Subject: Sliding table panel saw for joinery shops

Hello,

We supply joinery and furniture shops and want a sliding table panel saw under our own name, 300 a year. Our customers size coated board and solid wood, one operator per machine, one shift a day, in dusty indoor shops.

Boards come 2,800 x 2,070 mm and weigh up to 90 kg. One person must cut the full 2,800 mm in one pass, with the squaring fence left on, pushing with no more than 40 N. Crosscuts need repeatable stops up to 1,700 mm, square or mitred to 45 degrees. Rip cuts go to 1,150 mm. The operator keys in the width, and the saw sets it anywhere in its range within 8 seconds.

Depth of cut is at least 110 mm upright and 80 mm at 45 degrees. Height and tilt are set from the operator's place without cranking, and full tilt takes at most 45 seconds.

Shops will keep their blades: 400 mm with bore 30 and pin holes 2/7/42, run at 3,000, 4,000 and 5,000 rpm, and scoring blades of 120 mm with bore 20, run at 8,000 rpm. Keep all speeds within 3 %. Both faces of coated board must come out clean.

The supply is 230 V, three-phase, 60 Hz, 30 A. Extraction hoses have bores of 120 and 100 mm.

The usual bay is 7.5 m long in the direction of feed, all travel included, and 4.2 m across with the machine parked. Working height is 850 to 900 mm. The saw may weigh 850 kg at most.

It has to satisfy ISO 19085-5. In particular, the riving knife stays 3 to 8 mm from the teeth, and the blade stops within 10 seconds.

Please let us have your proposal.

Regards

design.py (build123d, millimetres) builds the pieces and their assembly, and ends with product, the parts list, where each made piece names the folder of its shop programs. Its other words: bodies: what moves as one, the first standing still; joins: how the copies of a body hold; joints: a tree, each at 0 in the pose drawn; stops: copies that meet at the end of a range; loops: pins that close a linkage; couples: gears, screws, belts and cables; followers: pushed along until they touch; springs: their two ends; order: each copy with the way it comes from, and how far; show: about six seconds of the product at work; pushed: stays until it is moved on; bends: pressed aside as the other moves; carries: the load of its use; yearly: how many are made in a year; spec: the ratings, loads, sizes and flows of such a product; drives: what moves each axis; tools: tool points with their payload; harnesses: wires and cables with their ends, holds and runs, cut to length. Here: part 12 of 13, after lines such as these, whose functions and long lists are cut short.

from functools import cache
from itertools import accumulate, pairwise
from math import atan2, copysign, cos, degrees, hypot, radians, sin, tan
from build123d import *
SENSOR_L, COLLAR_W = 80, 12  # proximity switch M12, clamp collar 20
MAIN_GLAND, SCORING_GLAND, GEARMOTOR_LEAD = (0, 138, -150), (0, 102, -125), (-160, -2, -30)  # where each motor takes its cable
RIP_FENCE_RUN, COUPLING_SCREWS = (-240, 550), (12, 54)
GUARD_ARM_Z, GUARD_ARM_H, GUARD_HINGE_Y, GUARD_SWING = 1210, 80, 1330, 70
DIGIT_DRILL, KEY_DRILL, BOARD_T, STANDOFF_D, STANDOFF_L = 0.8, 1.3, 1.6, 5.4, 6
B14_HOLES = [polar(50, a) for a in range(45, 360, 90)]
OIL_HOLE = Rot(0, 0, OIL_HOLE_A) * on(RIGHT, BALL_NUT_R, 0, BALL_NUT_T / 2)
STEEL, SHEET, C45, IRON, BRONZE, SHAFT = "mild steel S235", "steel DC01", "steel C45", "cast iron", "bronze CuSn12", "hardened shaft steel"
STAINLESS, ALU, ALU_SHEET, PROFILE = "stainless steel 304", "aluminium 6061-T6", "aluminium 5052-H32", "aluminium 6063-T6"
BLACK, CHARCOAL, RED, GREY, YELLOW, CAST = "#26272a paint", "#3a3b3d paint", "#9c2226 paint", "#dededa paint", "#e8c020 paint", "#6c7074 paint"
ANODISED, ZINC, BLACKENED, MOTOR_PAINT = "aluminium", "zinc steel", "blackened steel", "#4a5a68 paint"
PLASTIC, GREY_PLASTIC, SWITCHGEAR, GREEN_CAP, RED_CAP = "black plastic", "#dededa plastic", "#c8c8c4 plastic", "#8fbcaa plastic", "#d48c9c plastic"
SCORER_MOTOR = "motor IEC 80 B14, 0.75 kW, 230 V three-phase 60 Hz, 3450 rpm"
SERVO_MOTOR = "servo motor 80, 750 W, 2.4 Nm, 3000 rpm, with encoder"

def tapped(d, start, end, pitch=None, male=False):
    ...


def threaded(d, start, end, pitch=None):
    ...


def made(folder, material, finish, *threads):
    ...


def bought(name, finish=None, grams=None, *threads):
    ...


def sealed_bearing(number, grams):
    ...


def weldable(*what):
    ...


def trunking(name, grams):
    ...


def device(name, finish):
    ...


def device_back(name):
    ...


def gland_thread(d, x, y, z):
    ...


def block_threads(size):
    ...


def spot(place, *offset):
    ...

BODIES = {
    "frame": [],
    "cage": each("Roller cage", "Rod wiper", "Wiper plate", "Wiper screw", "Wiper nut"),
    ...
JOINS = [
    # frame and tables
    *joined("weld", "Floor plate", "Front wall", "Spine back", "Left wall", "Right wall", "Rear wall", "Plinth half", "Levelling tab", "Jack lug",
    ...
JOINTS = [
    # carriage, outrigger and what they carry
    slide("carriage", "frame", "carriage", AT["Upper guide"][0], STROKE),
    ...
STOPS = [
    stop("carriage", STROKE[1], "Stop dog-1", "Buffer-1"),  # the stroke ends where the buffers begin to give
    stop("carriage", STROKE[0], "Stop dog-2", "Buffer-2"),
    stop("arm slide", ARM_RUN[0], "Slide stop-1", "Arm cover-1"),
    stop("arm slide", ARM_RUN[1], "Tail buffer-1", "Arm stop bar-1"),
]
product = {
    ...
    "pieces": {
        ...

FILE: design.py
        "Scorer eccentric": made("scorer_eccentric", C45, BLACKENED, threaded(14, 0, -15, 1)),
        "Scorer height screw": bought("ISO4026 M8x30"),
        "Scorer outer ring": sealed_bearing(6003, 20),
        "Scoring mount": made("scoring_mount", STEEL, BLACK),
        "Scoring mount screw": bought("ISO4762 M8x16"),
        "Scoring motor": bought(SCORER_MOTOR, MOTOR_PAINT, 9300, gland_thread(16, *SCORING_GLAND), *[tapped(6, (u, v, 0), (u, v, -13)) for u, v in B14_HOLES]),
        "Scoring motor gland": bought("cable gland M16 x 1.5", PLASTIC, 9, threaded(16, 0, -12, 1.5)),
        "Flat belt": dict(bought("flat belt 15 x 1.5 x 700", "black rubber", 20), material="rubber"),
        "Scoring motor shaft": bought(SCORER_MOTOR, "steel", 165),
        "Scoring motor pulley": made("scoring_motor_pulley", ALU, "aluminium"),
        "Scorer arbor": made("scorer_arbor", C45, "steel"),
        "Scorer inner ring": sealed_bearing(6003, 20),
        "Scorer spacer": made("scorer_spacer", STEEL, "steel"),
        "Scorer key": bought("key DIN 6885 A 5 x 5 x 16", "steel", 3),
        "Scorer pulley": made("scorer_pulley", ALU, "aluminium"),
        "Scoring blade": bought("conical scoring blade 120 x 20, 24 teeth", "steel", 190),  # its conical tips are drawn flat
        "Scorer flange": made("scorer_flange", C45, BLACKENED),
        "Rip beam": made("rip_beam", PROFILE, ANODISED),
        "Rip beam nut": bought("ISO4032 M10"),
        "Rip rail": bought("profile rail guide 25 x 1490, two square blocks", "steel", 4800),
        "Floating support": bought("support unit BF 15", BLACKENED, 400),
        "Fixed support": bought("support unit BK 15 with angular-contact pair and locknut", BLACKENED, 600),
        "Servo plate": made("servo_plate", ALU_SHEET, BLACK),
        "Rip end plate": made("rip_end_plate", SHEET, BLACK),
        "Servo": bought(SERVO_MOTOR, BLACK, 2800),
        "Rail cover": made("rail_cover", ALU_SHEET, GREY),
        "Screw cover": made("screw_cover", ALU_SHEET, GREY),
        "Ball screw": bought("ball screw 20 x 10 x 1600 with flanged nut", "steel", 3700),
        "Screw buffer": dict(bought("buffer ring 20 x 34 x 20", "black rubber", 15), material="rubber PU"),
        "Coupling": bought("clamping jaw coupling 19, bores 12 and 19", "aluminium", 150, *[tapped(5, (14, -0.75, z), (14, -13, z)) for z in COUPLING_SCREWS]),
        "Coupling screw": bought("ISO4762 M5x16"),
        "Servo shaft": bought(SERVO_MOTOR, "steel", 120),
        "Rip carrier": made("rip_carrier", ALU, BLACK),
        "Rip block": bought("profile rail guide 25 x 1490, two square blocks", "steel", 510, *block_threads(25)),
        "Ball nut": bought("ball screw 20 x 10 x 1600 with flanged nut", "steel", 350, tapped(6, tuple(spot(OIL_HOLE)), tuple(spot(OIL_HOLE, 0, 0, -7)))),
        "Fence head": made("fence_head", "aluminium A356", GREY),
        "Fence head screw": bought("ISO4762 M10x45"),
        "T bar": made("t_bar", STEEL, ZINC),
        "T bar screw": bought("ISO4762 M6x65"),
        "Draw pin": made("draw_pin", C45, BLACKENED, threaded(8, -3, -11)),
        "Rip fence lever": bought("clamping lever M10 x 45", PLASTIC, 100, threaded(10, 0, -45)),
        "Rip fence": made("rip_fence", PROFILE, ANODISED),
        "Rip stop screw": bought("ISO4762 M4x6"),
        "Overarm backing": made("overarm_backing", STEEL, BLACK),
        "Overarm foot": made("overarm_foot", STEEL, GREY),
        "Overarm tube": made("overarm_tube", STEEL, GREY),
        "Overarm post": made("overarm_post", STEEL, GREY),
        "Cable socket": bought("M23 panel socket, screw-in M20 x 1.5", "chrome", 45, threaded(20, 0, -10, 1.5)),
        "Post pad": made("post_pad", STEEL, GREY),
        "Bolt M8x16": bought("ISO4017 M8x16"),
        "Bolt M8x20": bought("ISO4017 M8x20"),
        "Post cap": made("post_cap", STEEL, GREY),
        "Knuckle screw": bought("shoulder screw ISO 7379 25 x 90", ZINC, 520, threaded(20, -90, -117)),
        "Guard collar": made("guard_collar", STEEL, GREY),
        "Guard stub": made("guard_stub", STEEL, GREY),
        "Lower fork": made("lower_fork", STEEL, GREY),
        "Upper fork": made("upper_fork", STEEL, GREY),
        "Guard lever": bought("clamping lever M16 x 100", "grey paint", 330, threaded(16, -GUARD_ARM_H - 8, -100)),
        "Guard knuckle": made("guard_knuckle", STEEL, GREY),
        "Guard arm": made("guard_arm", STEEL, GREY),
        "Guard plate": made("guard_plate", STEEL, GREY),
        "Link cover": made("link_cover", "ABS", GREY_PLASTIC),
        "Cover post": made("cover_post", "ABS", GREY_PLASTIC),
        "Cover post screw": bought("TAPPING 4.8x19"),
        "Spring anchor": bought("grooved pin with neck DIN 1469 C 6 x 30", ZINC, 6),
        "Guard spring": made("guard_spring", "spring steel", "steel"),
        "Guard link": made("guard_link", STEEL, ZINC),
        "Link screw": bought("shoulder screw 10 x 12, M8", ZINC, 20, threaded(8, -12, -18)),
        "Link washer": bought("NYLON M10"),
        "Link disc spring": bought("stack of three disc spring washers DIN 2093 B 20 x 10.2 x 0.8, 4.05 high when free", BLACKENED, 4.5),
        "Spring pin": bought("grooved pin with neck DIN 1469 C 6 x 25", ZINC, 5),
        "Hood front": made("hood_front", "ABS", GREY_PLASTIC),
        "Hood back": made("hood_back", "ABS", GREY_PLASTIC),
        "Hood window": made("hood_window", "PC", "clear"),
        "Hood skid": made("hood_skid", "PC", "clear"),
        "Hood spacer": made("hood_spacer", ALU, "aluminium"),
        "Hood hanger": made("hood_hanger", STEEL, ZINC),
        "Hood port": made("hood_port", "ABS", PLASTIC),
        "Hood port screw": bought("ISO7380 M5x16", ZINC),
        "Hood grip": dict(bought("mushroom grip 38, bonded", "#b8202e plastic", 20), material="ABS"),
        "Upper knuckle": made("upper_knuckle", STEEL, GREY),
        "Upper arm tube": made("pendant_tube", STEEL, GREY),
        "Forearm knuckle": made("forearm_knuckle", STEEL, GREY),
        "Forearm tube": made("pendant_tube", STEEL, GREY),
        "Tie mount": bought("self-adhesive cable tie mount 28", PLASTIC, 2),
        "Wrist screw": bought("shoulder screw ISO 7379 25 x 50", ZINC, 370, threaded(20, -50, -77)),
        "Pendant lug": made("pendant_lug", STEEL, GREY),
        "Pendant back": made("pendant_back", STEEL, GREY),
        "Socket nut": bought("lock nut M20 x 1.5", "chrome", 12, tapped(20, 0, 6, 1.5)),
        "Pendant case": made("pendant_case", SHEET, GREY),
        "Pendant post": made("pendant_post", STEEL, GREY),
        "Pendant panel": made("pendant_panel", ALU_SHEET, CHARCOAL),
        "Fence panel": made("fence_panel", ALU_SHEET, CHARCOAL),
        "Board standoff": bought("self-clinching standoff M3 x 6", ZINC, 1, tapped(3, 0, STANDOFF_L)),
        "Control board": made("control_board", "FR4", "green plastic"),
        "LED digit": bought("seven-segment LED digit 0.8 inch, red, common cathode", "#303236 plastic", 5),
        "Key switch": bought("tactile switch 12 x 12 with square cap, 24 V 50 mA", "white plastic", 2),
        "Board screw": bought("ISO7380 M3x6"),
        "Pendant lamp": device("22 mm lamp head, white", "white plastic"),
        "Fence lamp": device("22 mm lamp head, yellow, rectangular lens", "#e6dc78 plastic"),
        "Fence button": device("22 mm push button head, black", PLASTIC),
        "Selector": device("22 mm selector head, spring return", PLASTIC),
        "Grab bracket": made("grab_bracket", "acetal (POM)", PLASTIC),
        "Grab bar": made("grab_bar", PROFILE, ANODISED),
        "Grab screw": bought("TAPPING 5.5x25"),
        "Copy board": made("copy_board", SHEET, GREY),
        "Paper clip": bought("self-adhesive board clip 100", "chrome", 30),
        "Switch box": made("switch_box", SHEET, BLACK),
        "Box frame": made("box_frame", STEEL, BLACK),
        "Plate spacer": bought("spacer sleeve 8.4 x 16 x 10", ZINC, 11),
        "Mounting plate": made("mounting_plate", "galvanised steel DX51D", ZINC),
        "DIN rail": bought("DIN rail 35 x 7.5 x 420", ZINC, 140),
        "Upper duct": trunking("slotted wire duct 40 x 60 x 400", 150),
        "Lower duct": trunking("slotted wire duct 40 x 60 x 400", 150),
        "Wire duct cover": trunking("wire duct cover 40 x 400", 40),
        "Riser duct": trunking("slotted wire duct 40 x 60 x 216", 80),
        "Riser duct cover": trunking("wire duct cover 40 x 216", 20),
        "Main breaker": bought("circuit breaker, three poles, D25", SWITCHGEAR, 360),
        "Scorer breaker": bought("circuit breaker, three poles, D6", SWITCHGEAR, 360),
        "Branch breaker": bought("circuit breaker, two poles, C10", SWITCHGEAR, 240),
        "Power supply": bought("power supply 230 V to 24 V 10 A", "aluminium", 900),
        "Fuse module": bought("electronic fuse 24 V, channels of 2 A and 10 A", SWITCHGEAR, 110),
        "Brake unit": bought("DC injection brake 230 V 36 A", SWITCHGEAR, 500),
        "Contactor": bought("contactor 18 A, 1 NO + 1 NC, coil 24 V DC 5 W", SWITCHGEAR, 350),
        "Overload relay": bought("motor overload relay", SWITCHGEAR, 170),
        "Terminal row": bought("row of 60 terminals 4 mm2, the earth terminals bonded to the rail", "grey plastic", 600),
        "Star delta timer": bought("star-delta timer relay 24 V", SWITCHGEAR, 110),
        "Safety relay": bought("safety relay 24 V", "#f0c81e plastic", 190),
        "Reversing relay": bought("reversing relay 24 V 10 A", SWITCHGEAR, 150),
        "Servo drive": bought("servo drive 230 V 750 W", PLASTIC, 1500),
        "Servo drive screw": bought("TAPPING 4.2x13"),
        "Supply gland": bought("cable gland M25", PLASTIC, 20, threaded(25, 0, -12, 1.5)),
        "Supply gland nut": bought("gland nut M25", PLASTIC, 4, tapped(25, 0, 6, 1.5)),
        "Servo gland": bought("cable gland M20", PLASTIC, 12, threaded(20, 0, -12, 1.5)),
        "Servo gland nut": bought("gland nut M20", PLASTIC, 3, tapped(20, 0, 6, 1.5)),
        "Entry strip": bought("split cable entry strip 414 x 40 with strain-relief inserts", PLASTIC, 180),
        "Grommet": dict(bought("grommet 16 for a wall of 6", "black rubber", 3), material="rubber"),
        "Cable bush": dict(bought("push-in cable bush 40", PLASTIC, 8), material="PA6"),
        "Earth stud": weldable("flanged earthing weld stud M6 x 12", "copper", 5, threaded(6, 0, 12)),
        "Cable clip": bought("P-clip 8", PLASTIC, 1),
        "Tie bridge": made("tie_bridge", STEEL, BLACK),
        "Grease nipple": bought("grease nipple DIN 71412 A M6", ZINC, 3, threaded(6, 0, -5.5)),
        "Stop collar": bought("split clamp collar 20", BLACKENED, 80),
        "Proximity switch": bought("inductive proximity switch M12 x 80, 24 V, two wires, 4 mm", "chrome", 40, threaded(12, 4, SENSOR_L - 5, 1)),
        "Sensor nut": bought("thin nut M12 x 1", "chrome", 4, tapped(12, 0, 4, 1)),
        "Start button": device("22 mm push button head, green", GREEN_CAP),
        "Stop button": device("22 mm push button head, red", RED_CAP),
        "Emergency stop": device("22 mm emergency stop head", "#e8303c plastic"),
        "Legend plate": bought("emergency stop legend plate", "#f0c81e plastic", 3),
        "Contact block": device_back("switch block 1 NO + 1 NC, 24 V 3 A"),
        "Selector block": device_back("switch block 2 NO, 24 V 3 A"),
        "Lamp block": device_back("LED lamp block, 24 V 0.4 W"),
        "Isolator": bought("lockable isolator switch, three poles, 32 A", SWITCHGEAR, 180, threaded(22, 0, 8, 1)),
        "Isolator bezel": bought("isolator front ring", "#f0c81e plastic", 15, tapped(22, 0, 7, 1)),
        "Hinge pin": weldable("lift-off hinge 100 x 16", BLACK, 120),
        "Hinge screw": bought("ISO7380 M5x8"),
        "Isolator handle": bought("lockable isolator switch, three poles, 32 A", "#e8303c plastic", 25),
        "Rear door": made("rear_door", SHEET, BLACK),
        "Box door": made("box_door", SHEET, BLACK),
        "Door seal": dict(bought("self-adhesive EPDM foam tape 10 x 1.5", "black foam", 5), material="foam"),
        "Door switch": bought("coded magnetic safety switch 88 x 25, 24 V, with lead", "#c0281e plastic", 60),
        "Switch magnet": bought("coded magnet 60 x 25", "#c0281e plastic", 40),
        "Hinge socket": weldable("lift-off hinge 100 x 16", BLACK, 70),
        "Latch housing": bought("quarter-turn latch", "chrome", 50, threaded(22, 0, 8, 1.5)),
        "Latch bezel": bought("latch ring nut M22", "chrome", 12, tapped(22, 0, 6, 1.5)),
        "Latch cam": bought("quarter-turn latch", "chrome", 50),
        "Nut M5": bought("ISO4032 M5"),
        "Nut M6": bought("ISO4032 M6"),
        "Nut M16": bought("ISO4032 M16"),
        "Bolt M10x20": bought("ISO4017 M10x20"),
        "Bolt M10x25": bought("ISO4017 M10x25"),
        "Bolt M12x30": bought("ISO4017 M12x30"),
        "Cap screw M5x12": bought("ISO4762 M5x12"),
        "Cap screw M5x20": bought("ISO4762 M5x20"),
        "Cap screw M6x16": bought("ISO4762 M6x16"),
        "Cap screw M6x20": bought("ISO4762 M6x20"),
        "Cap screw M6x25": bought("ISO4762 M6x25"),
        "Cap screw M6x50": bought("ISO4762 M6x50"),
        "Button screw M5x10": bought("ISO7380 M5x10"),
        "Button screw M5x12": bought("ISO7380 M5x12"),
        "Button screw M5x20": bought("ISO7380 M5x20"),
        "Button screw M6x12": bought("ISO7380 M6x12"),
        "Button screw M6x16": bought("ISO7380 M6x16"),
        "Tapping screw 4.2x9.5": bought("TAPPING 4.2x9.5"),
        "Link stop pin": bought("ISO2338 6x14"),
        "Dowel pin 6x20": bought("ISO2338 6x20"),
        "Dowel pin 12x30": bought("hardened dowel pin ISO 8734 12 x 30", "steel", 27),
        "Wave washer M8": bought("DIN137 M8"),
        "Thrust washer": dict(bought("nylon thrust washer 25 x 44 x 2", "white plastic", 2), material="PA6"),
        "Shaft end washer": bought("shaft end washer 22 x 5.3 x 2", ZINC, 6),
        "Lead screw key": bought("key DIN 6885 A 5 x 5 x 40", "steel", 8),
        "Tube plug 50x40": bought("ribbed tube insert 50 x 40", PLASTIC, 10),
    },
    "bodies": BODIES,
    "joins": JOINS,
    "joints": JOINTS,
    "stops": STOPS,
